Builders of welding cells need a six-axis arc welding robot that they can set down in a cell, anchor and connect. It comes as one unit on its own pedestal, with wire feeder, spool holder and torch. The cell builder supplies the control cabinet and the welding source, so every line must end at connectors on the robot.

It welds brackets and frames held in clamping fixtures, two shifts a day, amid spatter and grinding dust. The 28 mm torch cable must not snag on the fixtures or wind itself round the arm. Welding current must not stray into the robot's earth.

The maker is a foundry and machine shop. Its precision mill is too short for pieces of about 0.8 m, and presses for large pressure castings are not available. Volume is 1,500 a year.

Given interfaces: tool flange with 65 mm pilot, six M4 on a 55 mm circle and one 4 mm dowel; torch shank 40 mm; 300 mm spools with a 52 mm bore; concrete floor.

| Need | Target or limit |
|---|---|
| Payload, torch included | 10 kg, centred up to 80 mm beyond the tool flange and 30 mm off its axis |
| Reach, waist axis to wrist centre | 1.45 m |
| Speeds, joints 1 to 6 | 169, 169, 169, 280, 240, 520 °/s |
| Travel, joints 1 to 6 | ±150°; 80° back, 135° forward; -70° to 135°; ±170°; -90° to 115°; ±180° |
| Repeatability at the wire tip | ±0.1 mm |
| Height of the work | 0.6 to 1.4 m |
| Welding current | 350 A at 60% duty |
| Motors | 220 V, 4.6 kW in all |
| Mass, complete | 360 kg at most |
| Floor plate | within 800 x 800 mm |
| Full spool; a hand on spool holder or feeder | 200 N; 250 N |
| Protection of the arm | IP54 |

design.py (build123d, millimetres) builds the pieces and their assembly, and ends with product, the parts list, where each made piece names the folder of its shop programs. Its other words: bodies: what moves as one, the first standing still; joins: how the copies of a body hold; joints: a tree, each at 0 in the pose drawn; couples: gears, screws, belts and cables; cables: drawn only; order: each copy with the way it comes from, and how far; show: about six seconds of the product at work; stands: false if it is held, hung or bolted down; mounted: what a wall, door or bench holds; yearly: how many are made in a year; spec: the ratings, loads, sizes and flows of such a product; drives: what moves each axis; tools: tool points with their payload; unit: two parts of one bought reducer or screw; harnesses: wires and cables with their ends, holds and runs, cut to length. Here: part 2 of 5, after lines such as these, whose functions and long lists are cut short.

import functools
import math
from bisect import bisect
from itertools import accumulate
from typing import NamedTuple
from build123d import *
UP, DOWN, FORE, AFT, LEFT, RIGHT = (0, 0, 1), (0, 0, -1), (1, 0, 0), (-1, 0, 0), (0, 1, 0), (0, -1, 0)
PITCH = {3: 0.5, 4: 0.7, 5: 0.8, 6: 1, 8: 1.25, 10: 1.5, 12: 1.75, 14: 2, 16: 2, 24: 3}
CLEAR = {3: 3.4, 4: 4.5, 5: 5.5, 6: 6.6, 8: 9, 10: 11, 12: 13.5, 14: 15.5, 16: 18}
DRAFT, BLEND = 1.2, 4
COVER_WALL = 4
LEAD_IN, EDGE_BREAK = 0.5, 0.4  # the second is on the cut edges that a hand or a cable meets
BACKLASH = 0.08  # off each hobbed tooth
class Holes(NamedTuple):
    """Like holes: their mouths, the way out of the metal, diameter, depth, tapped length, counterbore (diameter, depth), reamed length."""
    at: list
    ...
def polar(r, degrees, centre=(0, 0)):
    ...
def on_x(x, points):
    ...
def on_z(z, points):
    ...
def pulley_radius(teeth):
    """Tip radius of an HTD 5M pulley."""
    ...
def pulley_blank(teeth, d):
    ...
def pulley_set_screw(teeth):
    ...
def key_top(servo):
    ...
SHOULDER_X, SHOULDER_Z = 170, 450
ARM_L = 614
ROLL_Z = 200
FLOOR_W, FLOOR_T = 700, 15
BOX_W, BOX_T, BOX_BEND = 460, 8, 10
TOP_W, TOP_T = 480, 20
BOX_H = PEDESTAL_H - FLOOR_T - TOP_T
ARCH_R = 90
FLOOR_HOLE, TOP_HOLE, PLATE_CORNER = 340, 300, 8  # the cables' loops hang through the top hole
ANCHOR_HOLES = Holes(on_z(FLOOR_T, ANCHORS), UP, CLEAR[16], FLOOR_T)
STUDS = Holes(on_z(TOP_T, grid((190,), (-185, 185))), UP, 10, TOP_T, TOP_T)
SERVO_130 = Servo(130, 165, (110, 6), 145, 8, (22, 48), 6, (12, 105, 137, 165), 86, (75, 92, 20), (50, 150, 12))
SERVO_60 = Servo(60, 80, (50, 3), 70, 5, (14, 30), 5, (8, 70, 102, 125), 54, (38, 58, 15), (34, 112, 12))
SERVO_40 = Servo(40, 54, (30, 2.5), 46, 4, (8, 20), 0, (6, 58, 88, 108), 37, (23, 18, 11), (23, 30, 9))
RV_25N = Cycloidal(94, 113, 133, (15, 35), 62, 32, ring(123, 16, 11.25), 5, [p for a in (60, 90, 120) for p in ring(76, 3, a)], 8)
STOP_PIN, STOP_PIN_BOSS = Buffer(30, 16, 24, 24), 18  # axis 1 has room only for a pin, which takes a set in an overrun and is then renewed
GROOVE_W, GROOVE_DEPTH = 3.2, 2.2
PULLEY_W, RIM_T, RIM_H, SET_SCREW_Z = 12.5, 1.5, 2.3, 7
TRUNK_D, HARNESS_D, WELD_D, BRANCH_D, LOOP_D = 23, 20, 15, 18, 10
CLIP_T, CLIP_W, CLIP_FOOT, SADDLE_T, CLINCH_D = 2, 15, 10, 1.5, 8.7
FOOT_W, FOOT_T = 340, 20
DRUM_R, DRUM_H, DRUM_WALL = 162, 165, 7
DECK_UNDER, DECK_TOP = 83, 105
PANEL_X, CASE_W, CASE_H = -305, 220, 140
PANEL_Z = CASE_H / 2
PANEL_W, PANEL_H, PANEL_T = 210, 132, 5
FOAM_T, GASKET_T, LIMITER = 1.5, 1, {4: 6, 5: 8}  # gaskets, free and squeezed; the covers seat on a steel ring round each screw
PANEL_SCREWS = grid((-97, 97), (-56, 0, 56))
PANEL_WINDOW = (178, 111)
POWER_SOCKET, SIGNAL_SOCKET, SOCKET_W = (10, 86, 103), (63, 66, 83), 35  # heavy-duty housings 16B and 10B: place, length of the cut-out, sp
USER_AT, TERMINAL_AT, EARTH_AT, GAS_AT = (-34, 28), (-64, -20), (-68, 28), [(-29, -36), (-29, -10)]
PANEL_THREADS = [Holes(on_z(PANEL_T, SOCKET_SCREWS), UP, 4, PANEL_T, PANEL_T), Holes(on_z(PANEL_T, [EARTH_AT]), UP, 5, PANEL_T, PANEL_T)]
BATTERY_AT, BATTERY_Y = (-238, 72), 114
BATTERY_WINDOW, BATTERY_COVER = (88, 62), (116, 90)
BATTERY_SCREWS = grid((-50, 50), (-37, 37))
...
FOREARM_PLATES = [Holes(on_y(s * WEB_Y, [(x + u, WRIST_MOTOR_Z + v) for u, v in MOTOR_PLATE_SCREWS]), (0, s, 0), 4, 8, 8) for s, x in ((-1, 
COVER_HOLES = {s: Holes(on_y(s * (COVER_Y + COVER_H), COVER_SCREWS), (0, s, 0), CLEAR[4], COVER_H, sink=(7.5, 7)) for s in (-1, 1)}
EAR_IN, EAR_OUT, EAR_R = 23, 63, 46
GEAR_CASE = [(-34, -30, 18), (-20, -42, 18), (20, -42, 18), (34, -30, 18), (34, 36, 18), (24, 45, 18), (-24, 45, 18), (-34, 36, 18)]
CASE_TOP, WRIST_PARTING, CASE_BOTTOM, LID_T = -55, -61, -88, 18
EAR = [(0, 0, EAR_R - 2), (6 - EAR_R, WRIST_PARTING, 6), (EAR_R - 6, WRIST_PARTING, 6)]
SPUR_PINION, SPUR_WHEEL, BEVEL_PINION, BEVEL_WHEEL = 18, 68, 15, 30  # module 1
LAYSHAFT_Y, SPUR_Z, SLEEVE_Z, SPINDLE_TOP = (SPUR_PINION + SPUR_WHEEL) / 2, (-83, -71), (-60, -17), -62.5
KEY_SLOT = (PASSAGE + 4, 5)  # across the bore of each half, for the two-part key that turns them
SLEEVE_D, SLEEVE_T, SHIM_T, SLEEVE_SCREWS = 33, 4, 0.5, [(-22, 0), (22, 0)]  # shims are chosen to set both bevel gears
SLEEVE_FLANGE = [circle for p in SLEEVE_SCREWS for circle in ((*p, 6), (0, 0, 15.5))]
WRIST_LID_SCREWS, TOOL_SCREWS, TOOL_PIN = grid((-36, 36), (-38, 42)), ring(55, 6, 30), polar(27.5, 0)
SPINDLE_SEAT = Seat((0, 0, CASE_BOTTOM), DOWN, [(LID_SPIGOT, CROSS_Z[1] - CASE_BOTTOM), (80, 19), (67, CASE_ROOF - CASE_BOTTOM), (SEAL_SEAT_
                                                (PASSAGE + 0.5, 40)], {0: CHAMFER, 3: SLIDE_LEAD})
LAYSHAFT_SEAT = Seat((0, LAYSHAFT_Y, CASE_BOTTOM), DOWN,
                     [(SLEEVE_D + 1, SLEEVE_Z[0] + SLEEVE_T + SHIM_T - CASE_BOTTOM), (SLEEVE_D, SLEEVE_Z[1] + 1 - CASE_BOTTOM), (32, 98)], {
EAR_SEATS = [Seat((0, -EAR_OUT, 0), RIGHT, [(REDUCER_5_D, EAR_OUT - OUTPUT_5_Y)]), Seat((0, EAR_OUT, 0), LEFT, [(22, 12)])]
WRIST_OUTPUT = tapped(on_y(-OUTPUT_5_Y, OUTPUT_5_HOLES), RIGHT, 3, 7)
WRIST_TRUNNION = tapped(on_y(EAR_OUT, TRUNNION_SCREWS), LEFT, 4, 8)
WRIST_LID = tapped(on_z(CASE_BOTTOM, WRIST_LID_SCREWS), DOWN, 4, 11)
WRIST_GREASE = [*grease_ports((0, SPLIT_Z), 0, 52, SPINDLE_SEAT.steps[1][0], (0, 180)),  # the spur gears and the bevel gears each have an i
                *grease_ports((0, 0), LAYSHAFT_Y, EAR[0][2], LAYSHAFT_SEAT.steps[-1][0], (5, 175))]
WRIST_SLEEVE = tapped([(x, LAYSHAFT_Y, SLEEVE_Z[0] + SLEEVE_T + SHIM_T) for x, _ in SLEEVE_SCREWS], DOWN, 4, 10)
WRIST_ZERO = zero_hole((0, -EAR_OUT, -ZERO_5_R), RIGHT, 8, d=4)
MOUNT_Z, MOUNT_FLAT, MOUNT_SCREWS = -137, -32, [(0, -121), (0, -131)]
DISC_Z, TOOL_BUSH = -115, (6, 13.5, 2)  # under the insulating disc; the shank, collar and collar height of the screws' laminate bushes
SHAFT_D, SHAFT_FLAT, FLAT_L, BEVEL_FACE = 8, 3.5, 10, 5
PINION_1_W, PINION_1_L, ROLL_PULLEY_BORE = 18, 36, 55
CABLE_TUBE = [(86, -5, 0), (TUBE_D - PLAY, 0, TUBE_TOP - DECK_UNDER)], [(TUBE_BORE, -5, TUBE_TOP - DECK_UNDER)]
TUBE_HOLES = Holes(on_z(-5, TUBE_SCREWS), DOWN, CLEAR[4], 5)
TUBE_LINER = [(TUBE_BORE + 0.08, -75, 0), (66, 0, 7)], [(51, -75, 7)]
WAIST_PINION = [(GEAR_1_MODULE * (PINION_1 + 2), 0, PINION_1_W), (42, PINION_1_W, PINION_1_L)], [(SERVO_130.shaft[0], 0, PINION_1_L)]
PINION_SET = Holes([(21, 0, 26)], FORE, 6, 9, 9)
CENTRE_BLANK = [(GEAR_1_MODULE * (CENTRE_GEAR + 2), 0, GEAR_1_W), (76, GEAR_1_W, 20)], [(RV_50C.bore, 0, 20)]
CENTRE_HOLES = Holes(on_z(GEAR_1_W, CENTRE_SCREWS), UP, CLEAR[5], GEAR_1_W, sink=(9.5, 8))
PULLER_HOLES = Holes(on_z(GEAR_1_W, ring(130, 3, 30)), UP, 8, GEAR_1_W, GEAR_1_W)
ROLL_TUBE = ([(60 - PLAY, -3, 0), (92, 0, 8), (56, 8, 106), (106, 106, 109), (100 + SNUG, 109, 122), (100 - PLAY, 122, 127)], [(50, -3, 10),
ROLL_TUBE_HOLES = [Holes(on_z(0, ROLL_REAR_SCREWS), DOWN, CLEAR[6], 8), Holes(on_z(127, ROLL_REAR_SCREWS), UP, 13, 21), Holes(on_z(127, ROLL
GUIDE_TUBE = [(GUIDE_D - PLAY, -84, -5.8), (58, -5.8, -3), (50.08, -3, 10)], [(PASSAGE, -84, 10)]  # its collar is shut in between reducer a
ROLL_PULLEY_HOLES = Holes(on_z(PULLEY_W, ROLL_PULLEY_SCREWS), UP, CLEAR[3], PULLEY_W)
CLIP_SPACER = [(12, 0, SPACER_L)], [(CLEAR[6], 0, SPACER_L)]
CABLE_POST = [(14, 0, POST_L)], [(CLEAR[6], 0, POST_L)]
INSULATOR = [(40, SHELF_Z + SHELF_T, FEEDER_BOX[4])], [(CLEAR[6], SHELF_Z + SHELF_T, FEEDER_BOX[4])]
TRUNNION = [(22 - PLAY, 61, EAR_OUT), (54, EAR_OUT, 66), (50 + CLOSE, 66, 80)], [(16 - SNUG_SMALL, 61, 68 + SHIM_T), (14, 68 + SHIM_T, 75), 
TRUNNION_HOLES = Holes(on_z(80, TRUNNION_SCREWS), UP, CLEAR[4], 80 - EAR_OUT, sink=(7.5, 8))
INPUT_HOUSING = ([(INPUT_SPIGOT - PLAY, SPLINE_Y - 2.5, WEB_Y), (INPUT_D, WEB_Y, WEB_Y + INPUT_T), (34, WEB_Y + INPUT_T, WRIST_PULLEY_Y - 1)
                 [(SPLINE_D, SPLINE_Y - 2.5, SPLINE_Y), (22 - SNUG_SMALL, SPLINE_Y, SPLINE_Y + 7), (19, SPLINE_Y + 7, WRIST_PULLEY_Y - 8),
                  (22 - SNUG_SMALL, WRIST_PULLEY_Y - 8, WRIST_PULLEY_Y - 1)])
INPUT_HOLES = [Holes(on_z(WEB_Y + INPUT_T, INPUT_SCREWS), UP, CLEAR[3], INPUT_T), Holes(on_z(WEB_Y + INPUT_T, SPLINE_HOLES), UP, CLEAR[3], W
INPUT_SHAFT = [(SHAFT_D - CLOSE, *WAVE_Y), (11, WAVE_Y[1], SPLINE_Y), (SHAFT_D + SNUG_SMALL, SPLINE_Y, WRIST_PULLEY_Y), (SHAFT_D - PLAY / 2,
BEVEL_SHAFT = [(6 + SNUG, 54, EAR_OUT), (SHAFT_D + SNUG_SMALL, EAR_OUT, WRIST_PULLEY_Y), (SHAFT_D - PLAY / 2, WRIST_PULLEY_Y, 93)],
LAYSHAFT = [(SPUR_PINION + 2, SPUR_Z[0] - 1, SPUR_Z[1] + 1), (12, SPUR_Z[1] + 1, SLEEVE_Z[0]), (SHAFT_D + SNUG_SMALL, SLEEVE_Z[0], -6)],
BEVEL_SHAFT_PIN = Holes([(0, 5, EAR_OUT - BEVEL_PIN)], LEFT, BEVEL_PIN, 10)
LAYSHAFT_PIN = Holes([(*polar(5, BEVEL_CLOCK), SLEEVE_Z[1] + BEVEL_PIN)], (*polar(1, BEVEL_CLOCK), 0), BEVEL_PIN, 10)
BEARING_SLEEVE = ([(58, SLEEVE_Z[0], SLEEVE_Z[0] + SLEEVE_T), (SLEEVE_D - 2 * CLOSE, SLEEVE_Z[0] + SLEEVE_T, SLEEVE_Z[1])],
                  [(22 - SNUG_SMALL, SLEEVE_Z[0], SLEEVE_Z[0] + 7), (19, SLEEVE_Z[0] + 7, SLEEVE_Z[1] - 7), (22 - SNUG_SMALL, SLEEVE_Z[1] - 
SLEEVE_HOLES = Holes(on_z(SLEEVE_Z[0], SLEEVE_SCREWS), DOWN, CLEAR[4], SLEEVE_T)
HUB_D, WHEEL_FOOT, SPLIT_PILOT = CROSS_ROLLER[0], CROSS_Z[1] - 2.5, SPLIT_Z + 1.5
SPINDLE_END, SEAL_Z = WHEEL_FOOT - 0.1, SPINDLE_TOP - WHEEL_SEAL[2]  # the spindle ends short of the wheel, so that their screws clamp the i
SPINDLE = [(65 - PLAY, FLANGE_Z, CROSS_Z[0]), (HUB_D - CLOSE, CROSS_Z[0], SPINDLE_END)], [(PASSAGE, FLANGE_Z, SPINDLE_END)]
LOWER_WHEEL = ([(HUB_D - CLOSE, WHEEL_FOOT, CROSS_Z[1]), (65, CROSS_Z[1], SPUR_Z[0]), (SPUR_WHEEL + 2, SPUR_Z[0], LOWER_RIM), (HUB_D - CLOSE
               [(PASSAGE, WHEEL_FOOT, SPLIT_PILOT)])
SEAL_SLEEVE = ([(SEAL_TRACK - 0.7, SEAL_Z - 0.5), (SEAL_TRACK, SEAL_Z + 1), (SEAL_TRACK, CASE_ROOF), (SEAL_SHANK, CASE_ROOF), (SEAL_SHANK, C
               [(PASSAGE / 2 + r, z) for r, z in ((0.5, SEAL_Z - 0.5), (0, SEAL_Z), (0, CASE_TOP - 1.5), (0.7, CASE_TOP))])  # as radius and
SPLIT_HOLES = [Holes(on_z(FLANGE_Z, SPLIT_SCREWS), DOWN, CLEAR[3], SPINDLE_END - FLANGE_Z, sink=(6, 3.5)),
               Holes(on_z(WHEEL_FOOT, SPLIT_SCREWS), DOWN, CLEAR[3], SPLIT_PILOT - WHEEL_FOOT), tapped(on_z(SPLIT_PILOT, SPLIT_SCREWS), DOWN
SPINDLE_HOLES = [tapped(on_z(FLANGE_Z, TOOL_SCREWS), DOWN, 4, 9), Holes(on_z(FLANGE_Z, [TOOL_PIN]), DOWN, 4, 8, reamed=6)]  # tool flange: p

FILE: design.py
TORCH_FLANGE_HOLES = [Holes(on_z(MOUNT_Z, TOOL_SCREWS), DOWN, TOOL_BUSH[0] + 0.2, DISC_Z - MOUNT_Z, sink=(14, 8)), Holes(on_z(DISC_Z, [TOOL_PIN]), UP, 4.1, 9, reamed=7),
                      Holes(on_x(MOUNT_FLAT, MOUNT_SCREWS), AFT, 5, 14, 14)]  # tapped through into the bore


# Sketch planes, outlines and features
def level(z):
    return Plane.XY.offset(z)


def side(y):
    """Sketched in x and z; its normal points to the right."""
    return Plane.XZ.offset(-y)


def front(x):
    return Plane.YZ.offset(x)


def wrap(circles, inset=0):
    """The face inside a band that is laid anticlockwise round circles (u, v, radius); a negative radius is a hollow."""
    circles = [(u, v, r - inset) for u, v, r in circles]
    normals = [math.degrees(math.atan2(b[1] - a[1], b[0] - a[0]) - math.acos((a[2] - b[2]) / math.dist(a[:2], b[:2])))
               for a, b in zip(circles, circles[1:] + circles[:1])]
    edges = []
    for k, (a, b) in enumerate(zip(circles, circles[1:] + circles[:1])):
        sweep = (normals[k] - normals[k - 1]) % 360 - 360 * (a[2] < 0)
        edges.append(Edge.make_three_point_arc(*(polar(a[2], normals[k - 1] + sweep * f, a) for f in (0, 0.5, 1))))
        edges.append(Edge.make_line(polar(a[2], normals[k], a), polar(b[2], normals[k], b)))
    return Face(Wire(edges))


def corners(u0, u1, v0, v1, r):
    return [(u0 + r, v0 + r, r), (u1 - r, v0 + r, r), (u1 - r, v1 - r, r), (u0 + r, v1 - r, r)]


def oblong(width, height, r, centre=(0, 0)):
    return wrap(corners(centre[0] - width / 2, centre[0] + width / 2, centre[1] - height / 2, centre[1] + height / 2, r))


def disc(r, centre=(0, 0)):
    return Face(Wire.make_circle(r, Plane((centre[0], centre[1], 0))))


def shape(*points):
    face = Face(Wire.make_polygon(points))
    return face if face.normal_at().Z > 0 else Face(Wire.make_polygon(points[::-1]))


def pad(plane, outline, height, draft=0, edge=0):
    """An outline raised from a plane (sunk, if the height is negative), with draft and a rounded far edge."""
    with BuildPart() as p:
        extrude(outline, abs(height), taper=draft)
        if edge:
            fillet(p.faces().sort_by(Axis.Z)[-1].edges(), edge)
    solid = p.part.solid()
    return (solid.mirror(Plane.XY) if height < 0 else solid).moved(plane.location)


def turned(profile, plane=Plane.XY):
    """A profile of (radius, height) points revolved about a plane's normal."""
    face = Face(Wire.make_polygon([(r, 0, z) for r, z in profile]))
    return Solid.revolve(face, 360, Axis.Z).moved(plane.location)


def stepped(outside, inside=(), edge=LEAD_IN):
    """The profile of a turned piece from its steps (diameter, from, to), with every outside corner chamfered."""
    points = [(d / 2, z) for d, a, b in outside for z in (a, b)]
    points += [(d / 2, z) for d, a, b in inside or [(0, outside[0][1], outside[-1][2])] for z in (a, b)][::-1]
    out = []
    for a, b, c in zip(points[-1:] + points, points, points[1:] + points[:1]):
        convex = (b[0] - a[0]) * (c[1] - b[1]) - (b[1] - a[1]) * (c[0] - b[0]) > 0
        if convex and b[0] and edge and min(math.dist(a, b), math.dist(b, c)) > 2 * edge:
            out += [(b[0] + (q[0] - b[0]) * edge / math.dist(q, b), b[1] + (q[1] - b[1]) * edge / math.dist(q, b)) for q in (a, c)]
        else:
            out.append(b)
    return out


def rod(d, start, way, length):
    return Solid.make_cylinder(d / 2, length, Plane(start, z_dir=way))


def cut(*solids):
    add(list(solids), mode=Mode.SUBTRACT)


def drill(*patterns):
    """Drills, counterbores and taps the piece that is being built. Blind holes end in the drill's point."""
    tools = []
    for h in patterns:
        r, sized = (h.d - (PITCH[h.d] if h.thread else 0.2)) / 2, h.thread + h.reamed
        profile = [(0, 0), (h.sink[0] / 2, 0), (h.sink[0] / 2, -h.sink[1]), (h.d / 2, -h.sink[1])] if h.sink[0] else [(0, 0), (h.d / 2, 0)]
        if 0 < sized < h.depth:
            profile += [(h.d / 2, -sized), (r, -sized), (r, -h.depth), (0, -h.depth - r * math.tan(math.radians(20)))]
        else:
            profile += [(h.d / 2, -h.depth), (0, -h.depth)]
        tools += [turned(profile, Plane(p, z_dir=h.out)) for p in h.at]
    cut(*tools)


def bore(*seats):
    """Bores stepped seats with their lead-ins into the piece that is being built."""
    for seat in seats:
        profile, top = [(0, 0)], 0
        for k, (d, depth) in enumerate(seat.steps):
            lead, angle = seat.leads.get(k, (0, 0))
            mouth = [(d / 2 + lead * math.tan(math.radians(angle)), -top)] if lead else []
            profile, top = profile + mouth + [(d / 2, -top - lead), (d / 2, -depth)], depth
        cut(turned(profile + [(0, -top)], Plane(seat.at, z_dir=seat.out)))


def section(z, x0, x1, y0, y1, full_left, full_right, parting):
    """A level section of a sculpted casting; both halves lean in from the parting by the draft."""
    x, half, edges = (x0 + x1) / 2, (x1 - x0) / 2, []
    for high, power in ((y1 - parting, full_left), (y0 - parting, full_right)):
        lean = min(math.tan(math.radians(1.5 * DRAFT)) * abs(high), 0.6 * half)
        turns = [k * math.pi / 400 for k in range(401)]
        rise = [math.sin(t) ** (2 / power) if 0 < k < 400 else 0 for k, t in enumerate(turns)]
        fine = [(x + (half - lean * r) * math.copysign(abs(math.cos(t)) ** (2 / power), math.cos(t)), parting + high * r, z) for t, r in zip(turns, rise)]
        run = [0, *accumulate(map(math.dist, fine, fine[1:]))]
        spots = [(bisect(run, s := run[-1] * k / 16) - 1, s) for k in range(1, 16)]
        points = [fine[0], *([a + (b - a) * (s - run[i]) / (run[i + 1] - run[i]) for a, b in zip(fine[i], fine[i + 1])] for i, s in spots), fine[-1]]
        ways = [Vector(-lean, way * high, 0).normalized() * (run[-1] / 16) for way in (1, -1)]
        edges.append(Edge.make_spline([Vector(*q) for q in points], ways, parameters=list(range(17)), scale=False))
    return Wire(edges)


def sculpted(rows, parting, count=24):
    """A smooth upright body through rows, lofted from even steps on curves that never overshoot them."""
    steps = [math.hypot(b[0] - a[0], max(abs(v - u) for u, v in zip(a[1:5], b[1:5]))) for a, b in zip(rows, rows[1:])]
    rates = [[(v - u) / h for u, v in zip(a, b)] for a, b, h in zip(rows, rows[1:], steps)]
    slopes = [rates[0], *([2 * p * q / (p + q) if p * q > 0 else 0 for p, q in zip(a, b)] for a, b in zip(rates, rates[1:])), rates[-1]]
    wires = []
    for i in range(count):
        s, k = i * sum(steps) / (count - 1), 0
        while k < len(steps) - 1 and s > steps[k]:
            s, k = s - steps[k], k + 1
        t, h = s / steps[k], steps[k]
        row = [(1 + 2 * t) * (1 - t) ** 2 * a + t * (1 - t) ** 2 * h * p + t * t * (3 - 2 * t) * b + t * t * (t - 1) * h * q
               for a, b, p, q in zip(rows[k], rows[k + 1], slopes[k], slopes[k + 1])]
        wires.append(section(*row, parting))
    return Solid.make_loft(wires)


def both_ways(outline, right, left, edge=0):
    """An outline in x and z, drawn with draft from the middle plane to y = right and y = left."""
    return [pad(side(0), outline, -y, DRAFT, edge) for y in (right, left)]


def stop_blocks(stops, centre=(0, 0)):
    """The blocks behind the buffers; each runs out along the buffers' circle."""
    b, blocks = stops.buffer, []
    for a, flank in stops.ends:
        s, seat, half = 1 if flank > 0 else -1, abs(flank) + b.height, b.d / 2 + 1
        head = [(*polar(s * (seat + back + r), a + 90, polar(stops.r + k * (half - r), a, centre)), r) for k, back, r in ((-1, 0, 3), (1, 0, 3), (1, b.shank / 2, 10))]
        tail = polar(stops.r + 4, a + s * math.degrees((seat + stops.block - b.d / 2) / stops.r), centre)
        blocks.append(pad(side(0), wrap([*head, (*tail, b.d / 2 - 3)][::s], stops.y * math.tan(math.radians(DRAFT))), b.d / 2 - stops.y, DRAFT))
    return blocks


def xz(holes):
    return [(x, z) for x, _, z in holes.at]


def gear_outline(module, teeth):
    """Involute teeth of 20 degrees, the first on the x axis."""
    pitch = module * teeth / 2
    base, root, tip = pitch * math.cos(math.radians(20)), pitch - 1.25 * module, pitch + module

    def half(r):
        roll = [math.tan(a) - a for a in (math.radians(20), math.acos(min(base / r, 1)))]
        return math.degrees((math.pi * module / 2 - BACKLASH) / (2 * pitch) + roll[0] - roll[1])

    start, edges = max(base, root), []
    for k in range(teeth):
        a = 360 * k / teeth
        for s in (-1, 1):
            edges.append(Edge.make_three_point_arc(*(polar(r, a + s * half(r)) for r in (start, pitch, tip))))
            if root < start:
                edges.append(Edge.make_line(polar(root, a + s * half(root)), polar(start, a + s * half(start))))
        edges.append(Edge.make_three_point_arc(*(polar(tip, a + s * half(tip)) for s in (-1, 0, 1))))
        edges.append(Edge.make_line(polar(root, a + half(root)), polar(root, a + 360 / teeth - half(root))))
    face = Face(Wire(edges))
    return face if face.normal_at().Z > 0 else -face


# Castings. Each *_form is what the pattern shapes, each *_casting adds what the cores shape, and make_* machines it.
# "stock" lies on the faces that are machined.
def outlet_rib():
    return wrap([(OUTLET_X, y, 11) for y in (62, DRUM_R - 13)])


def base_form(stock=0):
    with BuildPart() as p:
        add(pad(level(-stock), oblong(FOOT_W, FOOT_W, 12), FOOT_T + stock, DRAFT, 2))
        add(turned([(0, 10), (DRUM_R + 5, 10), (DRUM_R + 5, FOOT_T - 1), (DRUM_R + 1, FOOT_T + 4), (DRUM_R - 2, DRUM_H + stock), (0, DRUM_H + stock)]))
        add(pad(level(-stock), wrap(corners(PANEL_X - 20, -60, -CASE_W / 2 - 1, CASE_W / 2 + 1, 10)), CASE_H + stock, DRAFT, 5))  # connector box
        fillet(p.edges(Select.NEW), BLEND)
        add(pad(level(10), wrap(corners(-168, -40, -122, 122, 22)), CASE_H - 6, DRAFT, 8))  # its shoulders on the drum
        add(pad(side(BATTERY_Y), oblong(*BATTERY_COVER, 6, BATTERY_AT), 12))
        cut(pad(front(PANEL_X - stock), disc(200), -30))
        inner = DRUM_R - DRUM_WALL
        cut(turned([(0, DECK_TOP + stock), (81 - 0.4 * stock, DECK_TOP + stock), (84, DECK_TOP - 7), (inner - 7, DECK_TOP - 7), (inner - 3, DECK_TOP - 3), (inner - 1, DRUM_H + 9), (0, DRUM_H + 9)]))
        add(pad(level(DECK_TOP - 8), wrap(corners(-inner - 4, -117, -15, 15, 6)), STOP_TOP - DECK_TOP + 8, 4))  # stop lug of axis 1
        add(pad(level(DECK_TOP - 8), wrap(corners(-137, -121, -56, 56, 6)), STOP_TOP - DECK_TOP - 9, 3))  # its buttresses, under the pin's path
        add(pad(level(DECK_TOP - 8), outlet_rib(), 5, 5))
    return p.part


def base_room(stock=0):
    """The cable room under the deck, and the inside of the connector box with its two windows and two cable entries."""
    inner = DRUM_R - DRUM_WALL
    with BuildPart() as p:
        add(turned([(0, -stock), (inner + 1, -stock), (inner - 1, DECK_UNDER + 2), (inner - 5, DECK_UNDER + 6), (76, DECK_UNDER + 6), (72, DECK_UNDER + 1),
                    (72, DECK_UNDER - stock), (0, DECK_UNDER - stock)]))
        for x, y, z in BASE_CLIPS.at:
            cut(pad(level(DECK_UNDER + 7), disc(10, (x, y)), z - stock - DECK_UNDER - 7, 2))
        cut(pad(level(DECK_UNDER + 7), outlet_rib(), -6.5, 5))
        with BuildPart():
            add(pad(front(PANEL_X + 15), wrap(corners(-CASE_W / 2 + 8, CASE_W / 2 - 8, 7, CASE_H - 7, 8)), 160, edge=4))
            cut(rod(2 * DRUM_R + 2, (0, 0, 0), UP, DRUM_H))
            cut(rod(16, BASE_EARTH.at[0], FORE, 15))  # earth boss
            cut(pad(front(ENTRY_X), wrap([(y, z, d / 2 + 6) for y, z, d in (TRUNK_ENTRY, WELD_ENTRY)]), 25))
        add([rod(d, (ENTRY_X - 5, y, z), FORE, 35) for y, z, d in (TRUNK_ENTRY, WELD_ENTRY)])
        add(pad(front(PANEL_X - 45), oblong(*PANEL_WINDOW, 8, (0, PANEL_Z)), 70))
        add(pad(side(BATTERY_Y + 40), oblong(*BATTERY_WINDOW, 6, BATTERY_AT), 70))
    return p.part


def make_base():
    with BuildPart() as p:
        add(base_form())
        cut(base_room())
        bore(BASE_SEAT, TUBE_SEAT)
        drill(BASE_FOOT, BASE_PINS, BASE_CARRIER, BASE_TUBE, BASE_CLIPS, BASE_PANEL, BASE_BATTERY, BASE_DRAINS, BASE_EARTH, BASE_OUTLET, BASE_ZERO)
        drill(BASE_SUMP)
    return p.part


def waist_tower(stock=0):
    """The upright wall with the shoulder ring."""
    axis = (SHOULDER_X, SHOULDER_Z)
    with BuildPart() as p:
        add(both_ways(wrap([(*axis, SHOULDER_R + 1), (62, 198, 14), (158, 198, 14)]), SHOULDER_FACE + 3, SHOULDER_BACK - 3, 7))
        cut(pad(side(SHOULDER_BACK), wrap([(90, 238, 12), (150, 238, 12), (188, 328, 12), (90, 345, 12)]), 42, 3, 5))
        for (r, root), y in ((CASE_2_PAD, SHOULDER_FACE - stock), (MOTOR_2_PAD, SHOULDER_BACK + stock)):
            add(pad(side(root), disc(r, axis), root - y, DRAFT))
        add(stop_blocks(SHOULDER_STOPS, axis))
        add(pad(side(0), wrap([(*polar(ZERO_2_R, 90, axis), 10), (*polar(95, 90, axis), 14)]), -SHOULDER_FACE, DRAFT))  # mastering lug
    return p.part


def tower_blend():
    wires = []
    for z, on_tower, on_bowl in TOWER_BLEND:
        a, b = Vector(*on_tower, z), Vector(*on_bowl, z)
        hollow = Edge.make_three_point_arc(a, (a + b) / 2 + (b - a).cross(Vector(UP)) / 50, b)
        wires.append(Wire([hollow, *Wire.make_polygon([b, (b.X - 5, -30, z), a], close=False).edges()]))
    return Solid.make_loft(wires)


def spool_pad(x):
    return wrap([(x, z, 14) for u, z in SPOOL_SCREWS if u == x])


def waist_form(stock=0):
    with BuildPart() as p:
        add(sculpted(WAIST_ROWS, 0, 28))
        for at in GUARD_SCREWS:
            add(pad(side(-95), disc(12, at), -95 - GUARD_Y, DRAFT))
            fillet(p.edges(Select.NEW), BLEND)
        for x in (-40, 40):
            add(pad(side(SPOOL_ROOT), spool_pad(x), SPOOL_ROOT - SPOOL_Y - stock, DRAFT))
            fillet(p.edges(Select.NEW), BLEND)
        add(tower_blend())
    return p.part


def waist_hollow():
    """The inside of the bowl, and all that lies over its rim."""
    w = WAIST_WALL
    rows = [(z - w * (z > 260) + (WAIST_FLOOR - WAIST_Z) * (z == WAIST_Z), x0 + w, x1 - w, y0 + w, y1 - w, *full) for z, x0, x1, y0, y1, *full in WAIST_ROWS]
    rim = [Vector(x, z) for z, x in WAIST_RIM]
    over = Wire([Edge.make_spline(rim, [(1, 0), (1, 2)]), *Wire.make_polygon([rim[-1], (290, 500), (-220, 500), (-220, RIM_Z), rim[0]], close=False).edges()])
    brow = Wire([Edge.make_three_point_arc(*WAIST_BROW), *Wire.make_polygon([WAIST_BROW[-1], (230, 500), (WAIST_BROW[0][0], 500), WAIST_BROW[0]], close=False).edges()])
    return [sculpted(rows, 0), Solid.extrude(side(-20) * Face(over), (0, 260, 0)), Solid.extrude(front(100) * Face(brow), (200, 0, 0)),
            pad(side(-10), shape((-220, RIM_Z), (8, RIM_Z), (52, 335), (70, 500), (-220, 500)), 220)]


def waist_gear_case(stock=0):
    """The housing of the centre gear, the seat of motor 1 and the bosses in the bowl."""
    with BuildPart() as p:
        add(turned([(0, CASE_1_Z - stock), (CASE_1_R, CASE_1_Z - stock), (CASE_1_R, 182), (95, 190), (93, 208), (52, 210), (47, MOTOR_1_Z - 1), (0, MOTOR_1_Z - 1)]))
        add(pad(level(WAIST_Z + 3), disc(37, MOTOR_1_AT), 42))
        add(pad(level(MOTOR_1_Z - 18), disc(63, MOTOR_1_AT), 18 + stock))
        for r, holes in ((12, WAIST_MOTOR_1), (9, WAIST_LID), (9, WAIST_CLIPS), (9, WAIST_EARTH), (9, WAIST_BRACKET), *((9, h) for h in PLUG_BOSSES)):
            for x, y, z in holes.at:
                foot = min(WAIST_Z + 3 + 4 * max(math.hypot(x, y) + r - 164, 0), z - 26)  # the outer bosses grow out of the wall
                add(pad(level(foot), disc(r, (x, y)), z + stock - foot))
        x, y, z = WAIST_BUFFER_1.at[0]
        add(pad(level(z - stock), disc(STOP_PIN_BOSS, (x, y)), 10 + stock))
        add(pad(level(WAIST_Z + 3), disc(STOP_PIN_BOSS + 7, (x, y)), 44))
    return p.part


def waist_casting(stock=0):
    with BuildPart() as p:
        add(waist_form(stock))
        for room in waist_hollow():
            cut(room)
        add(waist_tower(stock))
        add(waist_gear_case(stock))
    return p.part


def make_waist():
    with BuildPart() as p:
        add(waist_casting())
        bore(WAIST_SEAT, MOTOR_1_SEAT, SHOULDER_SEAT, MOTOR_2_SEAT)
        drill(WAIST_CASE_1, WAIST_MOTOR_1, WAIST_CASE_2, WAIST_MOTOR_2, WAIST_BUFFER_1, *WAIST_BUFFERS_2, WAIST_GUARD, WAIST_SPOOL, WAIST_LID, WAIST_CLIPS, WAIST_DRAINS, *WAIST_GREASE)
        drill(WAIST_EARTH, *WAIST_ZEROS, WAIST_BRACKET, *PLUG_BOSSES)
    return p.part


def saddle_pad(x, z):
    return wrap([(x - SADDLE_SPAN / 2, z, 9), (x + SADDLE_SPAN / 2, z, 9)])


def arm_form(stock=0):
    turns = (6, 15, 27, 40, 55, 72, 90)
    low = [(-z, -x, x, *ARM_END) for z, x in (polar(HUB_2_R, a) for a in turns)]
    high = [(ARM_L + z, -x, x, *ARM_END) for z, x in (polar(HUB_3_R, a) for a in turns[::-1])]
    with BuildPart() as p:
        add(sculpted(low + ARM_ROWS + high, ARM_PARTING, 56))
        for z, r in zip((0, ARM_L), HUB_FACES):
            add(pad(side(HUB_Y - HUB_H), disc(r, (0, z)), -HUB_H - stock, DRAFT))
        for outline, y in ARM_LUGS:
            add(pad(side(-96), wrap(corners(*outline, 4)), -96 - y, DRAFT, 2))
            fillet(p.edges(Select.NEW), BLEND)
        for x, z in SADDLES:
            add(pad(side(SADDLE_ROOT), saddle_pad(x, z), SADDLE_ROOT - SADDLE_Y + stock, DRAFT))
    return p.part


def arm_scoops(stock=0):
    with BuildPart() as p:
        for outline in SCOOPS:
            add(pad(side(SCOOP_Y - 70), wrap(outline, -2), -70, 2, 4))
        for at in xz(ARM_CLIPS) + xz(ARM_EARTH):
            cut(pad(side(SCOOP_Y + 2), disc(8, at), SCOOP_Y + 2 - ARM_CLIP_Y + stock, 2))
    return p.part


def arm_tunnel():
    with BuildPart() as p:
        add(sculpted(TUNNEL_ROWS, -116, 20))
        for at in xz(ARM_CLIPS) + xz(ARM_EARTH):
            cut(pad(side(-96), disc(10, at), -96 - ARM_CLIP_Y + 4))
    return p.part


def make_lower_arm():
    with BuildPart() as p:
        add(arm_form())
        cut(arm_scoops())
        cut(arm_tunnel())
        bore(*ARM_SEATS)
        drill(ARM_HUB_2, ARM_HUB_3, ARM_SADDLES, ARM_CLIPS, ARM_DRAINS, ARM_EARTH, ARM_OUTLETS, *ARM_ZEROS)
    return p.part


def elbow_lobe(at):
    return [(*at, LOBE_R - 1), (*polar(70, math.degrees(math.atan2(at[1], at[0]))), LOBE_R)]


def elbow_form(stock=0):
    roll = Plane((0, 0, ROLL_Z), x_dir=DOWN, z_dir=FORE)
    rear, nose = BARREL_REAR - stock, BARREL_FRONT + stock
    with BuildPart() as p:
        add(both_ways(wrap(ELBOW_OUTLINE), ELBOW_RIGHT, ELBOW_LEFT, 9))
        add(turned([(0, rear), (BARREL_R, rear), (BARREL_R, 135), (NOSE_R + 2, 200), (NOSE_R, BARREL_FRONT - 1), (NOSE_R, nose), (0, nose)], roll))
        fillet(p.edges(Select.NEW), 2 * BLEND)
        add(pad(front(rear), wrap(BELT_CASE, 0.5), MOTOR_4_X - BARREL_REAR + stock))  # ear for motor 4
        add(pad(front(rear), wrap(POST_EAR), 22 + stock))
        add(pad(side(0), wrap(COLLAR, -1.7), -COLLAR_Y + stock, DRAFT))  # collar for the hood
        add(pad(side(-30), disc(RV_25N.flange / 2 + 3), -30 - ELBOW_FACE + stock, DRAFT))
        for holes in (ELBOW_BRACKET, ELBOW_ZERO):
            add([pad(side(0), wrap(elbow_lobe(at)), -ELBOW_FACE, DRAFT) for at in xz(holes)])
        add(stop_blocks(ELBOW_STOPS))
    return p.part


def elbow_room():
    """The chamber for the cable loop of axis 4, and the cable ways from the hood to it and to the left side."""
    roll = Plane((0, 0, ROLL_Z), x_dir=UP, z_dir=FORE)
    with BuildPart() as p:
        add(turned([(0, OUTPUT_4_X + 3), (LOOP_R + 5, OUTPUT_4_X + 3), (LOOP_R + 1, BARREL_FRONT - 19), (0, BARREL_FRONT - 19)], roll))
        add(pad(side(ELBOW_LEFT - 8), wrap(ELBOW_ROOM), ELBOW_LEFT - ELBOW_RIGHT - 16))
        add(pad(side(-20), wrap(HOOD_WINDOW), 100))
    return p.part

def make_elbow_housing():
    with BuildPart() as p:
        add(elbow_form())
        cut(elbow_room())
        bore(ELBOW_SEAT, MOTOR_3_SEAT, MOTOR_3_PILOT, REDUCER_4_SEAT, NOSE_SEAT, MOTOR_4_SEAT, LEAD_SEAT)
        cut(pad(front(BARREL_REAR), wrap(NUT_POCKET_OUTLINE), NUT_POCKET), *(pad(front(BARREL_REAR), wrap(slot), MOTOR_4_X - BARREL_REAR) for slot in MOTOR_4_SLOTS))
        drill(ELBOW_CASE_3, ELBOW_MOTOR_3, *ELBOW_BUFFERS, ELBOW_CASE_4, ELBOW_COVER, ELBOW_HOOD, ELBOW_BRACKET, ELBOW_CLIPS, *ELBOW_GREASE)
        drill(ELBOW_POST, ELBOW_EARTH, ELBOW_ZERO, PLUG_POST, EAR_POSTS)
        d, length, r = ZERO_GROOVE
        cut(rod(d, (BARREL_FRONT, 0, ROLL_Z + r), AFT, length))
    return p.part


def hood_dome(wall, past):
    u, v = HOOD_CROWN
    rise = 1 - wall / HOOD_LEVELS[-1][0]
    return Solid.make_loft([(side(COLLAR_Y - (h * rise or -past)) * wrap([(u + (x - u) * f, v + (z - v) * f, r * f) for x, z, r in COLLAR], (wall + 0.04 * h) * f)).outer_wire()
                            for h, f in HOOD_LEVELS])


def hood_notches(wall, depth):
    return [pad(side(COLLAR_Y - 80), wrap([(*at, 6.5), (*polar(30, a, at), 14)], -wall), -depth, 1.5) for at, a in zip(HOOD_SCREWS, HOOD_NOTCHES)]


def hood_form():
    with BuildPart() as p:
        add(hood_dome(0, 4))
        cut(*hood_notches(0, 80 - HOOD_LUG))
    return p.part


def hood_mouth():
    """Where the harness enters the hood: z runs outward, x toward the rim."""
    u, v = polar(-1, HOOD_MOUTH_ANGLE)
    return Plane((HOOD_MOUTH[0], HOOD_MOUTH_Y, HOOD_MOUTH[1]), x_dir=LEFT, z_dir=(u, 0, v))


def hood_casting(stock=0):
    with BuildPart() as room:
        add(hood_dome(HOOD_WALL, 6))
        cut(*hood_notches(HOOD_WALL, 90))
    with BuildPart() as p:
        add(hood_form())
        cut(room.part)
        cut(pad(side(COLLAR_Y + stock), oblong(400, 400, 5, HOOD_CROWN), -20))
        cut(pad(hood_mouth(), wrap(HOOD_GATE), 40))
    return p.part


def make_elbow_hood():
    with BuildPart() as p:
        add(hood_casting())
        drill(HOOD_HOLES)
    return p.part


def cup(plane, outline, height, screws, edge, stock, hollow):
    """A cast cover with a boss round each screw; its rim lies on the plane."""
    s = math.copysign(1, height)
    foot = plane.offset(-2 * s)
    with BuildPart() as p:
        add(pad(foot, wrap(outline, 0.9), height + 2 * s, 3, edge))
        add([pad(foot, disc(5.6, at), height - s, 2) for at in screws])
        if hollow:
            with BuildPart(mode=Mode.SUBTRACT):
                add(pad(foot, wrap(outline, 0.9 + COVER_WALL), height + s * (2 - COVER_WALL), 3, edge - COVER_WALL))
                cut(*(pad(plane.offset(height), disc(5.8, at), -height - 3 * s, 2) for at in screws))
        cut(pad(plane.offset(-s * stock), disc(600), -5 * s))
    return p.part


def belt_cover_casting(stock=0, hollow=True):
    return cup(front(BARREL_REAR), [(y, z, r + 1) for y, z, r in BELT_CASE], -BELT_COVER_H, BELT_COVER_SCREWS, 8, stock, hollow)


def make_belt_cover():
    with BuildPart() as p:
        add(belt_cover_casting())
        bore(BELT_COVER_SEAT)
        drill(BELT_COVER_HOLES)
    return p.part


def forearm_form(stock=0):
    with BuildPart() as root:
        add(turned([(0, ROOT_X - stock), (ROOT_R, ROOT_X - stock), (ROOT_R, -360), (ROOT_R - 2, -240), (0, -240)], Plane(origin=(0, 0, 0), x_dir=UP, z_dir=FORE)))
        cut(pad(side(100), shape((-350, -75), (-262, -22), (-235, 30), (-200, 30), (-200, -75)), 200))
    with BuildPart() as p:
        add(both_ways(wrap(BEAM, -0.7), -BEAM_OUT - stock, BEAM_OUT + stock))
        add(root.part)
        fillet(p.edges(Select.NEW), BLEND)
        add(turned(stepped([CROWN_BOSS], edge=2), Plane((CROWN_BOSS_X, 0, 0))))
        for s in (-1, 1):
            with BuildPart(mode=Mode.SUBTRACT):  # pocket for the belt
                add(pad(side(s * (BEAM_OUT + 4)), wrap(BEAM, 7), s * (BEAM_OUT + 4 - WEB_Y), 2))
                for at in COVER_SCREWS:
                    cut(pad(side(s * (WEB_Y - 1)), disc(5.5, at), -s * 15, DRAFT))
                if stock:
                    for outline in (disc(40), oblong(*MOTOR_PLATE[:2], 6, (MOTOR_5_X if s < 0 else MOTOR_6_X, WRIST_MOTOR_Z))):
                        cut(pad(side(s * (WEB_Y - 1)), outline, -s * (1 + stock / 2), 2))
    return p.part


def forearm_fork():
    """The gap between the beams, and the tunnel for the torch cable."""
    with BuildPart() as p:
        add(Solid.make_loft([(front(x) * oblong(w, 96, r)).outer_wire() for x, w, r in ((ROOT_X + ROOT_T, 96, 46), (-250, 2 * BEAM_IN - 4, 30), (-90, 2 * BEAM_IN - 4, 30))], True))
        cut(pad(side(12), shape((-375, 25), (-350, 25), (-305, 52), (-375, 52)), 24))  # duct for the motors' leads
        add(pad(level(-90), wrap(corners(-315, -150, -53, 53, 38)), 80))
        add(pad(level(-90), wrap(corners(-164, 140, -FORK_Y, FORK_Y, 60)), 230))
    return p.part


def forearm_room():
    """The motor box, its windows and the duct from the root."""
    with BuildPart() as p:
        add(pad(side(BEAM_IN), wrap(corners(-351, -171, 53, 104, 8)), 2 * BEAM_IN))
        add(pad(side(7), shape((ROOT_X - 30, 31), (-353, 31), (-315, 54), (-315, 64), (-346, 64), (-366, 45), (ROOT_X - 30, 45)), 14))
        for s, x, hatch in ((-1, MOTOR_5_X, -262), (1, MOTOR_6_X, -312)):
            add(pad(side(s * 50), oblong(48, 44, 5, (x, WRIST_MOTOR_Z)), -s * 55))
            add(pad(side(s * 50), wrap(corners(-340, hatch, 57, 96, 8)), -s * 55))
    return p.part


def make_forearm():
    with BuildPart() as p:
        add(forearm_form())
        cut(forearm_fork())
        cut(forearm_room())
        bore(ROOT_SEAT, REDUCER_5_SEAT, TRUNNION_SEAT)
        drill(FOREARM_ROOT, FOREARM_CASE_5, *FOREARM_COVERS, *FOREARM_PLATES, FOREARM_EARTH, FOREARM_ZERO)
        d, length, r = ZERO_GROOVE
        cut(rod(d, (ROOT_X, 0, r), FORE, length))
    return p.part


def forearm_cover_casting(s, stock=0, hollow=True):
    return cup(side(s * COVER_Y), BEAM, -s * COVER_H, COVER_SCREWS, 11, stock, hollow)


@functools.cache
def make_right_cover():
    with BuildPart() as p:
        add(forearm_cover_casting(-1))
        drill(COVER_HOLES[-1])
    return p.part


def make_left_cover():
    with BuildPart() as p:
        add(make_right_cover())
        mirror(about=Plane.XZ, mode=Mode.REPLACE)
    return p.part


def wrist_casting(stock=0):
    with BuildPart() as p:
        add(pad(side(EAR_OUT + stock), wrap(EAR), 2 * (EAR_OUT + stock)))
        cut(pad(front(-60), wrap([(-EAR_IN + 6, CASE_TOP + 5, 6), (EAR_IN - 6, CASE_TOP + 5, 6), (EAR_IN - 4, 60, 6), (-EAR_IN + 4, 60, 6)]), 120))
        fillet(p.edges(Select.NEW), BLEND)
        add(pad(level(WRIST_PARTING), wrap(GEAR_CASE), CASE_TOP - WRIST_PARTING, DRAFT, 5))
        add(pad(level(WRIST_PARTING), wrap(GEAR_CASE), CASE_BOTTOM - stock - WRIST_PARTING, DRAFT))
    return p.part


def make_wrist_housing():
    with BuildPart() as p:
        add(wrist_casting())
        bore(SPINDLE_SEAT, LAYSHAFT_SEAT, *EAR_SEATS)
        cut(pad(Plane(LAYSHAFT_SEAT.at), wrap(SLEEVE_FLANGE, -0.5), WRIST_SLEEVE.at[0][2] - CASE_BOTTOM))
        drill(WRIST_OUTPUT, WRIST_TRUNNION, WRIST_LID, WRIST_SLEEVE, WRIST_ZERO, *WRIST_GREASE)
    return p.part


# Sheet and plate
def fold(centre, r, t, start):
    """The section of a right-angle bend about centre, from the angle start anticlockwise."""
    inner, outer = (Edge.make_three_point_arc(*(polar(radius, start + a, centre) for a in (0, 45, 90))) for radius in (r, r + t))
    face = Face(Wire([outer, Edge.make_line(outer @ 1, inner @ 1), inner, Edge.make_line(inner @ 0, outer @ 0)]))
    return face if face.normal_at().Z > 0 else -face


def pierced(outline, *groups):
    """An outline less round holes, given as (diameter, places)."""
    with BuildSketch() as s:
        add(outline)
        for d, places in groups:
            with Locations(*places):
                Circle(d / 2, mode=Mode.SUBTRACT)
    return s.sketch


def floor_blank():
    return pierced(oblong(FLOOR_W, FLOOR_W, PLATE_CORNER), (FLOOR_HOLE, [(0, 0)]))


def make_floor_plate():
    with BuildPart() as p:
        extrude(floor_blank(), FLOOR_T)
        chamfer(p.edges().filter_by(Plane.XY), EDGE_BREAK)
        drill(ANCHOR_HOLES)
    return p.part


def make_pedestal_wall():
    half, corner = BOX_W / 2, BOX_W / 2 - BOX_T - BOX_BEND
    with BuildPart() as p:
        with BuildSketch():
            add(oblong(BOX_W, BOX_W, half - corner))
            add(oblong(BOX_W - 2 * BOX_T, BOX_W - 2 * BOX_T, BOX_BEND), mode=Mode.SUBTRACT)
            split(bisect_by=Plane.YZ)
        extrude(amount=BOX_H)
        cut(rod(2 * ARCH_R, (corner, 0, 0), FORE, 30))
    return p.part


def top_blank():
    return pierced(oblong(TOP_W, TOP_W, PLATE_CORNER), (TOP_HOLE, [(0, 0)]))


def make_top_plate():
    with BuildPart() as p:
        extrude(top_blank(), TOP_T)
        chamfer(p.edges().filter_by(Plane.XY), EDGE_BREAK)
        drill(TOP_BOLTS, TOP_PINS, STUDS)
    return p.part


def panel_blank():
    windows = [oblong(SOCKET_W, length, 2, (y, 0)) for y, length, _ in (POWER_SOCKET, SIGNAL_SOCKET)]
    return pierced(oblong(PANEL_W, PANEL_H, 6) - windows, (CLEAR[5], PANEL_SCREWS), (20.5, [USER_AT, TERMINAL_AT]), (12.5, GAS_AT))


def make_connector_panel():
    with BuildPart() as p:
        extrude(panel_blank(), PANEL_T)
        drill(*PANEL_THREADS)
    return p.part


def make_panel_gasket():
    with BuildPart() as p:
        extrude(pierced(oblong(PANEL_W, PANEL_H, 6) - oblong(*PANEL_WINDOW, 8), (LIMITER[5], PANEL_SCREWS)), FOAM_T)
    return p.part


def battery_cover_blank():
    return pierced(oblong(*BATTERY_COVER, 6), (CLEAR[4], BATTERY_SCREWS))


def make_battery_cover():
    with BuildPart() as p:
        extrude(battery_cover_blank(), GUARD_T)
        drill(STANDOFF_HOLES)
    return p.part


def make_battery_gasket():
    with BuildPart() as p:
        extrude(pierced(oblong(*BATTERY_COVER, 6) - oblong(*BATTERY_WINDOW, 6), (LIMITER[4], BATTERY_SCREWS)), FOAM_T)
    return p.part


def make_battery_board():
    with BuildPart() as p:
        with BuildSketch():
            Rectangle(*BOARD[:2])
            with Locations(*BOARD_SCREWS):
                Circle(1.6, mode=Mode.SUBTRACT)
            with Locations(*HOLDER_PEGS):
                Circle(1.3, mode=Mode.SUBTRACT)
        extrude(amount=BOARD[2])
    return p.part


def rim_gasket(outline, screws, *lands):
    with BuildPart() as p:
        with BuildSketch():
            add(wrap(outline, 0.7))
            add(wrap(outline, 7), mode=Mode.SUBTRACT)
            add([*lands, *(disc(6.2, at) for at in screws)])
            with Locations(*screws):
                Circle(LIMITER[4] / 2, mode=Mode.SUBTRACT)
        extrude(amount=FOAM_T)
    return p.part


def make_cover_gasket():
    return rim_gasket(BEAM, COVER_SCREWS)


def make_belt_gasket():
    return rim_gasket(BELT_CASE, BELT_COVER_SCREWS)


def make_hood_gasket():
    return rim_gasket(COLLAR, HOOD_SCREWS, disc(20, HOOD_MOUTH))


def make_hood_seal():
    """Fills the hood's mouth. It is slit to go over the harness, and the slit is then glued shut"""
    rim = COLLAR_Y - HOOD_MOUTH_Y
    with BuildPart() as p:
        with BuildSketch():
            add(wrap(HOOD_GATE))
            split(bisect_by=Plane.YZ.offset(rim), keep=Keep.BOTTOM)
            Circle(HARNESS_D / 2, mode=Mode.SUBTRACT)
            Rectangle(rim + 1, 0.7, align=(Align.MIN, Align.CENTER), mode=Mode.SUBTRACT)
        extrude(amount=HOOD_SEAL_T)
    return p.part


def guard_face():
    x0, x1, _ = GUARD_LEDGE
    return pierced([wrap(GUARD_OUTLINE), shape((x0, 270), (x1, 270), (x1, GUARD_TOP - 2 * GUARD_T), (x0, GUARD_TOP - 2 * GUARD_T))], (CLEAR[6], GUARD_SCREWS))


def make_waist_guard():
    x0, x1, width = GUARD_LEDGE
    with BuildPart() as p:
        extrude(side(GUARD_Y) * guard_face(), GUARD_T)
        extrude(front(x0) * fold((GUARD_Y + GUARD_T, GUARD_TOP - 2 * GUARD_T), GUARD_T, GUARD_T, 90), x1 - x0)
        ledge = shape((x0, GUARD_Y + GUARD_T), (x1, GUARD_Y + GUARD_T), (x1, GUARD_Y + width), (x0, GUARD_Y + width))
        extrude(level(GUARD_TOP - GUARD_T) * pierced(ledge, (CLINCH_D, [LEDGE_SCREW])), GUARD_T)
    return p.part


def make_waist_lid():
    with BuildPart() as p:
        extrude(pierced(wrap(LID_OUTLINE), (CLEAR[6], LID_SCREWS)), GUARD_T)
    return p.part


def spool_arm_face():
    a, b = (polar(s * HOSE_ARM_W / 2, HOSE_ARM_ANGLE + 90, HOSE_ARM_END) for s in (-1, 1))
    knee = polar(-HOSE_ARM_L, HOSE_ARM_ANGLE, HOSE_ARM_END)
    strip = shape(a, b, polar(-HOSE_ARM_L, HOSE_ARM_ANGLE, b), polar(-HOSE_ARM_L, HOSE_ARM_ANGLE, a))
    foot = wrap([(*knee, HOSE_ARM_W / 2 + 1), *((x, z, 15) for x, z in SPOOL_SCREWS[2:])])
    return pierced([strip, foot, disc(58, SPOOL_AT)], (CLEAR[8], SPOOL_SCREWS), (CLEAR[12], [SPOOL_AT]))


def hose_tab():
    """At the end of the spool arm: z runs along the arm, x to the left."""
    u, v = polar(1, HOSE_ARM_ANGLE)
    return Plane((HOSE_ARM_END[0], 0, HOSE_ARM_END[1]), x_dir=LEFT, z_dir=(u, 0, v))


def make_spool_arm():
    tab, root = hose_tab(), SPOOL_Y + SPOOL_T + SPOOL_BEND
    with BuildPart() as p:
        extrude(side(SPOOL_Y + SPOOL_T) * spool_arm_face(), SPOOL_T)
        add(pad(side(HOSE_ARM_W / 2), fold((root, 0), SPOOL_BEND, SPOOL_T, 90), HOSE_ARM_W).moved(tab.location))
        flange = shape(*((x, s * HOSE_ARM_W / 2) for x, s in ((root, -1), (root + HOSE_TAB_L, -1), (root + HOSE_TAB_L, 1), (root, 1))))
        extrude(tab.offset(SPOOL_BEND) * pierced(flange, (HOSE_BUSH_D + 0.4, [(HOSE_Y, 0)])), SPOOL_T)
    return p.part


def gusset_face():
    (x0, x1), top = SHELF_X, SHELF_Z - SHELF_T
    return pierced([wrap(GUSSET), shape((x0, 72), (x1, 72), (x1, top), (x0, top))], (CLEAR[8], xz(ELBOW_BRACKET)), (2 * GUSSET_HOLE[2], [GUSSET_HOLE[:2]]))


def bent_bracket():
    (x0, x1), root = SHELF_X, ELBOW_FACE + SHELF_T
    with BuildPart() as p:
        extrude(side(ELBOW_FACE) * gusset_face(), SHELF_T)
        extrude(front(x0) * fold((root, SHELF_Z - SHELF_T), SHELF_T, SHELF_T, 90), x1 - x0)
        extrude(level(SHELF_Z) * pierced(shape((x0, root), (x1, root), (x1, SHELF_LEFT), (x0, SHELF_LEFT)), (BUSH_D + 0.4, FEEDER_FEET)), SHELF_T)
    return p.part


def make_feeder_bracket():
    with BuildPart() as p:
        add(bent_bracket())
        drill(SHELF_THREAD)
    return p.part


def motor_plate_blank():
    with BuildSketch() as s:
        add(pierced(oblong(*MOTOR_PLATE[:2], 6), (SERVO_40.pilot[0] + 0.4, [(0, 0)])))
        with Locations(*MOTOR_PLATE_SCREWS):
            SlotOverall(7.5, CLEAR[4], mode=Mode.SUBTRACT)  # to tension the belt
    return s.sketch


def make_motor_plate():
    with BuildPart() as p:
        extrude(motor_plate_blank(), MOTOR_PLATE[2])
        drill(MOTOR_PLATE_THREADS)
    return p.part


def nut_plate_blank():
    return pierced(wrap([(*p, NUT_PLATE_CORNER) for p in MOTOR_4_SCREWS]), (NUT_PLATE_HOLE, [(0, 0)]))


def make_nut_plate():
    with BuildPart() as p:
        extrude(nut_plate_blank(), NUT_PLATE_T)
        drill(NUT_PLATE_THREADS)
    return p.part


def bent_plug_bracket():
    (x0, x1, toe), t = BRACKET_FOOT, BRACKET_T
    with BuildPart() as p:
        with BuildSketch(side(BRACKET_Y + t)):
            add([wrap(BRACKET_LEG), shape((x0, 2 * t), (x1, 2 * t), (x1, BRACKET_LEG[0][1]), (x0, BRACKET_LEG[0][1] + 10))])
        extrude(amount=t)
        extrude(front(x0) * fold((BRACKET_Y - t, 2 * t), t, t, 270), x1 - x0)
        extrude(pierced(shape((x0, toe), (x1, toe), (x1, BRACKET_Y - t), (x0, BRACKET_Y - t)), (CLEAR[6], BRACKET_SCREWS)), t)
    return p.part


def make_plug_bracket():
    with BuildPart() as p:
        add(bent_plug_bracket())
        drill(BRACKET_THREADS)
    return p.part


# Turned and milled pieces
def make_cable_tube():
    with BuildPart() as p:
        add(turned(stepped(*CABLE_TUBE, 1)))
        drill(TUBE_HOLES)
    return p.part


def keyway(servo, length):
    """DIN 6885 keyway for a motor's shaft, on the x axis and running along z."""
    return pad(level(0), shape(*((x, s * servo.key / 2) for x, s in ((0, -1), (key_top(servo), -1), (key_top(servo), 1), (0, 1)))), length)


def make_waist_pinion():
    with BuildPart() as p:
        add(turned(stepped(*WAIST_PINION)))
        cut(pad(level(0), disc(40) - gear_outline(GEAR_1_MODULE, PINION_1), PINION_1_W))
        cut(keyway(SERVO_130, PINION_1_L))
        drill(PINION_SET)
    return p.part


def make_centre_gear():
    with BuildPart() as p:
        add(turned(stepped(*CENTRE_BLANK)))
        cut(pad(level(0), disc(90) - gear_outline(GEAR_1_MODULE, CENTRE_GEAR), GEAR_1_W))
        drill(CENTRE_HOLES, PULLER_HOLES)
    return p.part


def make_roll_tube():
    with BuildPart() as p:
        add(turned(stepped(*ROLL_TUBE)))
        drill(*ROLL_TUBE_HOLES)
    return p.part


def plain(steps, edge=LEAD_IN):
    with BuildPart() as p:
        add(turned(stepped(*steps, edge=edge)))
    return p.part


def make_guide_tube():
    return plain(GUIDE_TUBE)


def make_tube_liner():
    return plain(TUBE_LINER, 3)


def make_cable_post():
    return plain(CABLE_POST)


def make_clip_spacer():
    return plain(CLIP_SPACER)


def make_insulator():
    return plain(INSULATOR, 2)


def make_bearing_sleeve():
    with BuildPart() as p:
        add(turned(stepped(*BEARING_SLEEVE)))
        cut(pad(level(SLEEVE_Z[0]), disc(40) - wrap(SLEEVE_FLANGE), SLEEVE_T))
        drill(SLEEVE_HOLES)
    return p.part


def pulley(teeth, d):
    """An HTD 5M pulley with one rim; its mate has the rim on the other side. A tooth gap lies on the x axis."""
    r = pulley_radius(teeth)
    with BuildPart() as p:
        add(turned(stepped(*pulley_blank(teeth, d), 0.3)))
        with BuildSketch(level(RIM_T)):
            with PolarLocations(r - GROOVE_DEPTH + 4, teeth):
                SlotOverall(8, GROOVE_W)
        extrude(amount=PULLEY_W, mode=Mode.SUBTRACT)
    return p.part


def make_roll_motor_pulley():
    with BuildPart() as p:
        add(pulley(ROLL_PULLEYS[0], SERVO_60.shaft[0]))
        cut(keyway(SERVO_60, PULLEY_W))
        drill(pulley_set_screw(ROLL_PULLEYS[0]))
    return p.part


def make_roll_pulley():
    with BuildPart() as p:
        add(pulley(ROLL_PULLEYS[1], ROLL_PULLEY_BORE))
        drill(ROLL_PULLEY_HOLES)
    return p.part


def wrist_pulley(teeth):
    with BuildPart() as p:
        add(pulley(teeth, SHAFT_D))
        drill(pulley_set_screw(teeth))
    return p.part


def make_wrist_motor_pulley():
    return wrist_pulley(BEND_PULLEYS[0])


def make_bend_pulley():
    return wrist_pulley(BEND_PULLEYS[1])


def make_twist_pulley():
    return wrist_pulley(TWIST_PULLEYS[1])


def make_trunnion():
    with BuildPart() as p:
        add(turned(stepped(*TRUNNION)))
        drill(TRUNNION_HOLES)
    return p.part


def shaft_flat(end):
    """The flat for a pulley's set screw on a shaft that ends at z = end."""
    return pad(level(end), shape((SHAFT_FLAT, -5), (6, -5), (6, 5), (SHAFT_FLAT, 5)), -FLAT_L)


def make_bevel_shaft():
    with BuildPart() as p:
        add(turned(stepped(*BEVEL_SHAFT, edge=0.3)))
        cut(shaft_flat(BEVEL_SHAFT[0][-1][2]))
        drill(BEVEL_SHAFT_PIN)
    return p.part

def make_input_housing():
    """Holds the circular spline of reducer 5 to the beam, and carries the input shaft's two bearings."""
    with BuildPart() as p:
        add(turned(stepped(*INPUT_HOUSING)))
        drill(*INPUT_HOLES)
    return p.part


def make_input_shaft():
    with BuildPart() as p:
        add(turned(stepped(*INPUT_SHAFT, edge=0.3)))
        cut(shaft_flat(WAVE_Y[0] + FLAT_L), shaft_flat(INPUT_SHAFT[0][-1][2]))
    return p.part


def make_seal_sleeve():
    """Stands in the housing round the torch cable; the upper wheel's lip seal runs on it."""
    outside, inside = SEAL_SLEEVE
    with BuildPart() as p:
        add(turned(outside + inside[::-1]))
    return p.part


def make_layshaft():
    with BuildPart() as p:
        add(turned(stepped(*LAYSHAFT, edge=0.3)))
        cut(pad(level(SPUR_Z[0] - 2), disc(15) - gear_outline(1, SPUR_PINION), 16))
        drill(LAYSHAFT_PIN)
    return p.part


def make_spindle():
    with BuildPart() as p:
        add(turned(stepped(*SPINDLE)))
        drill(*SPINDLE_HOLES, SPLIT_HOLES[0])
    return p.part


def half_wheel(steps, holes):
    with BuildPart() as p:
        add(turned(stepped(*steps, edge=0.3)))
        cut(pad(level(SPUR_Z[0]), disc(40) - gear_outline(1, SPUR_WHEEL), SPUR_Z[1] - SPUR_Z[0]))
        with BuildSketch(level(WHEEL_FOOT)):
            Rectangle(*KEY_SLOT)
        extrude(amount=SEAL_Z - WHEEL_FOOT, mode=Mode.SUBTRACT)
        drill(holes)
    return p.part


def make_lower_wheel():
    return half_wheel(LOWER_WHEEL, SPLIT_HOLES[1])
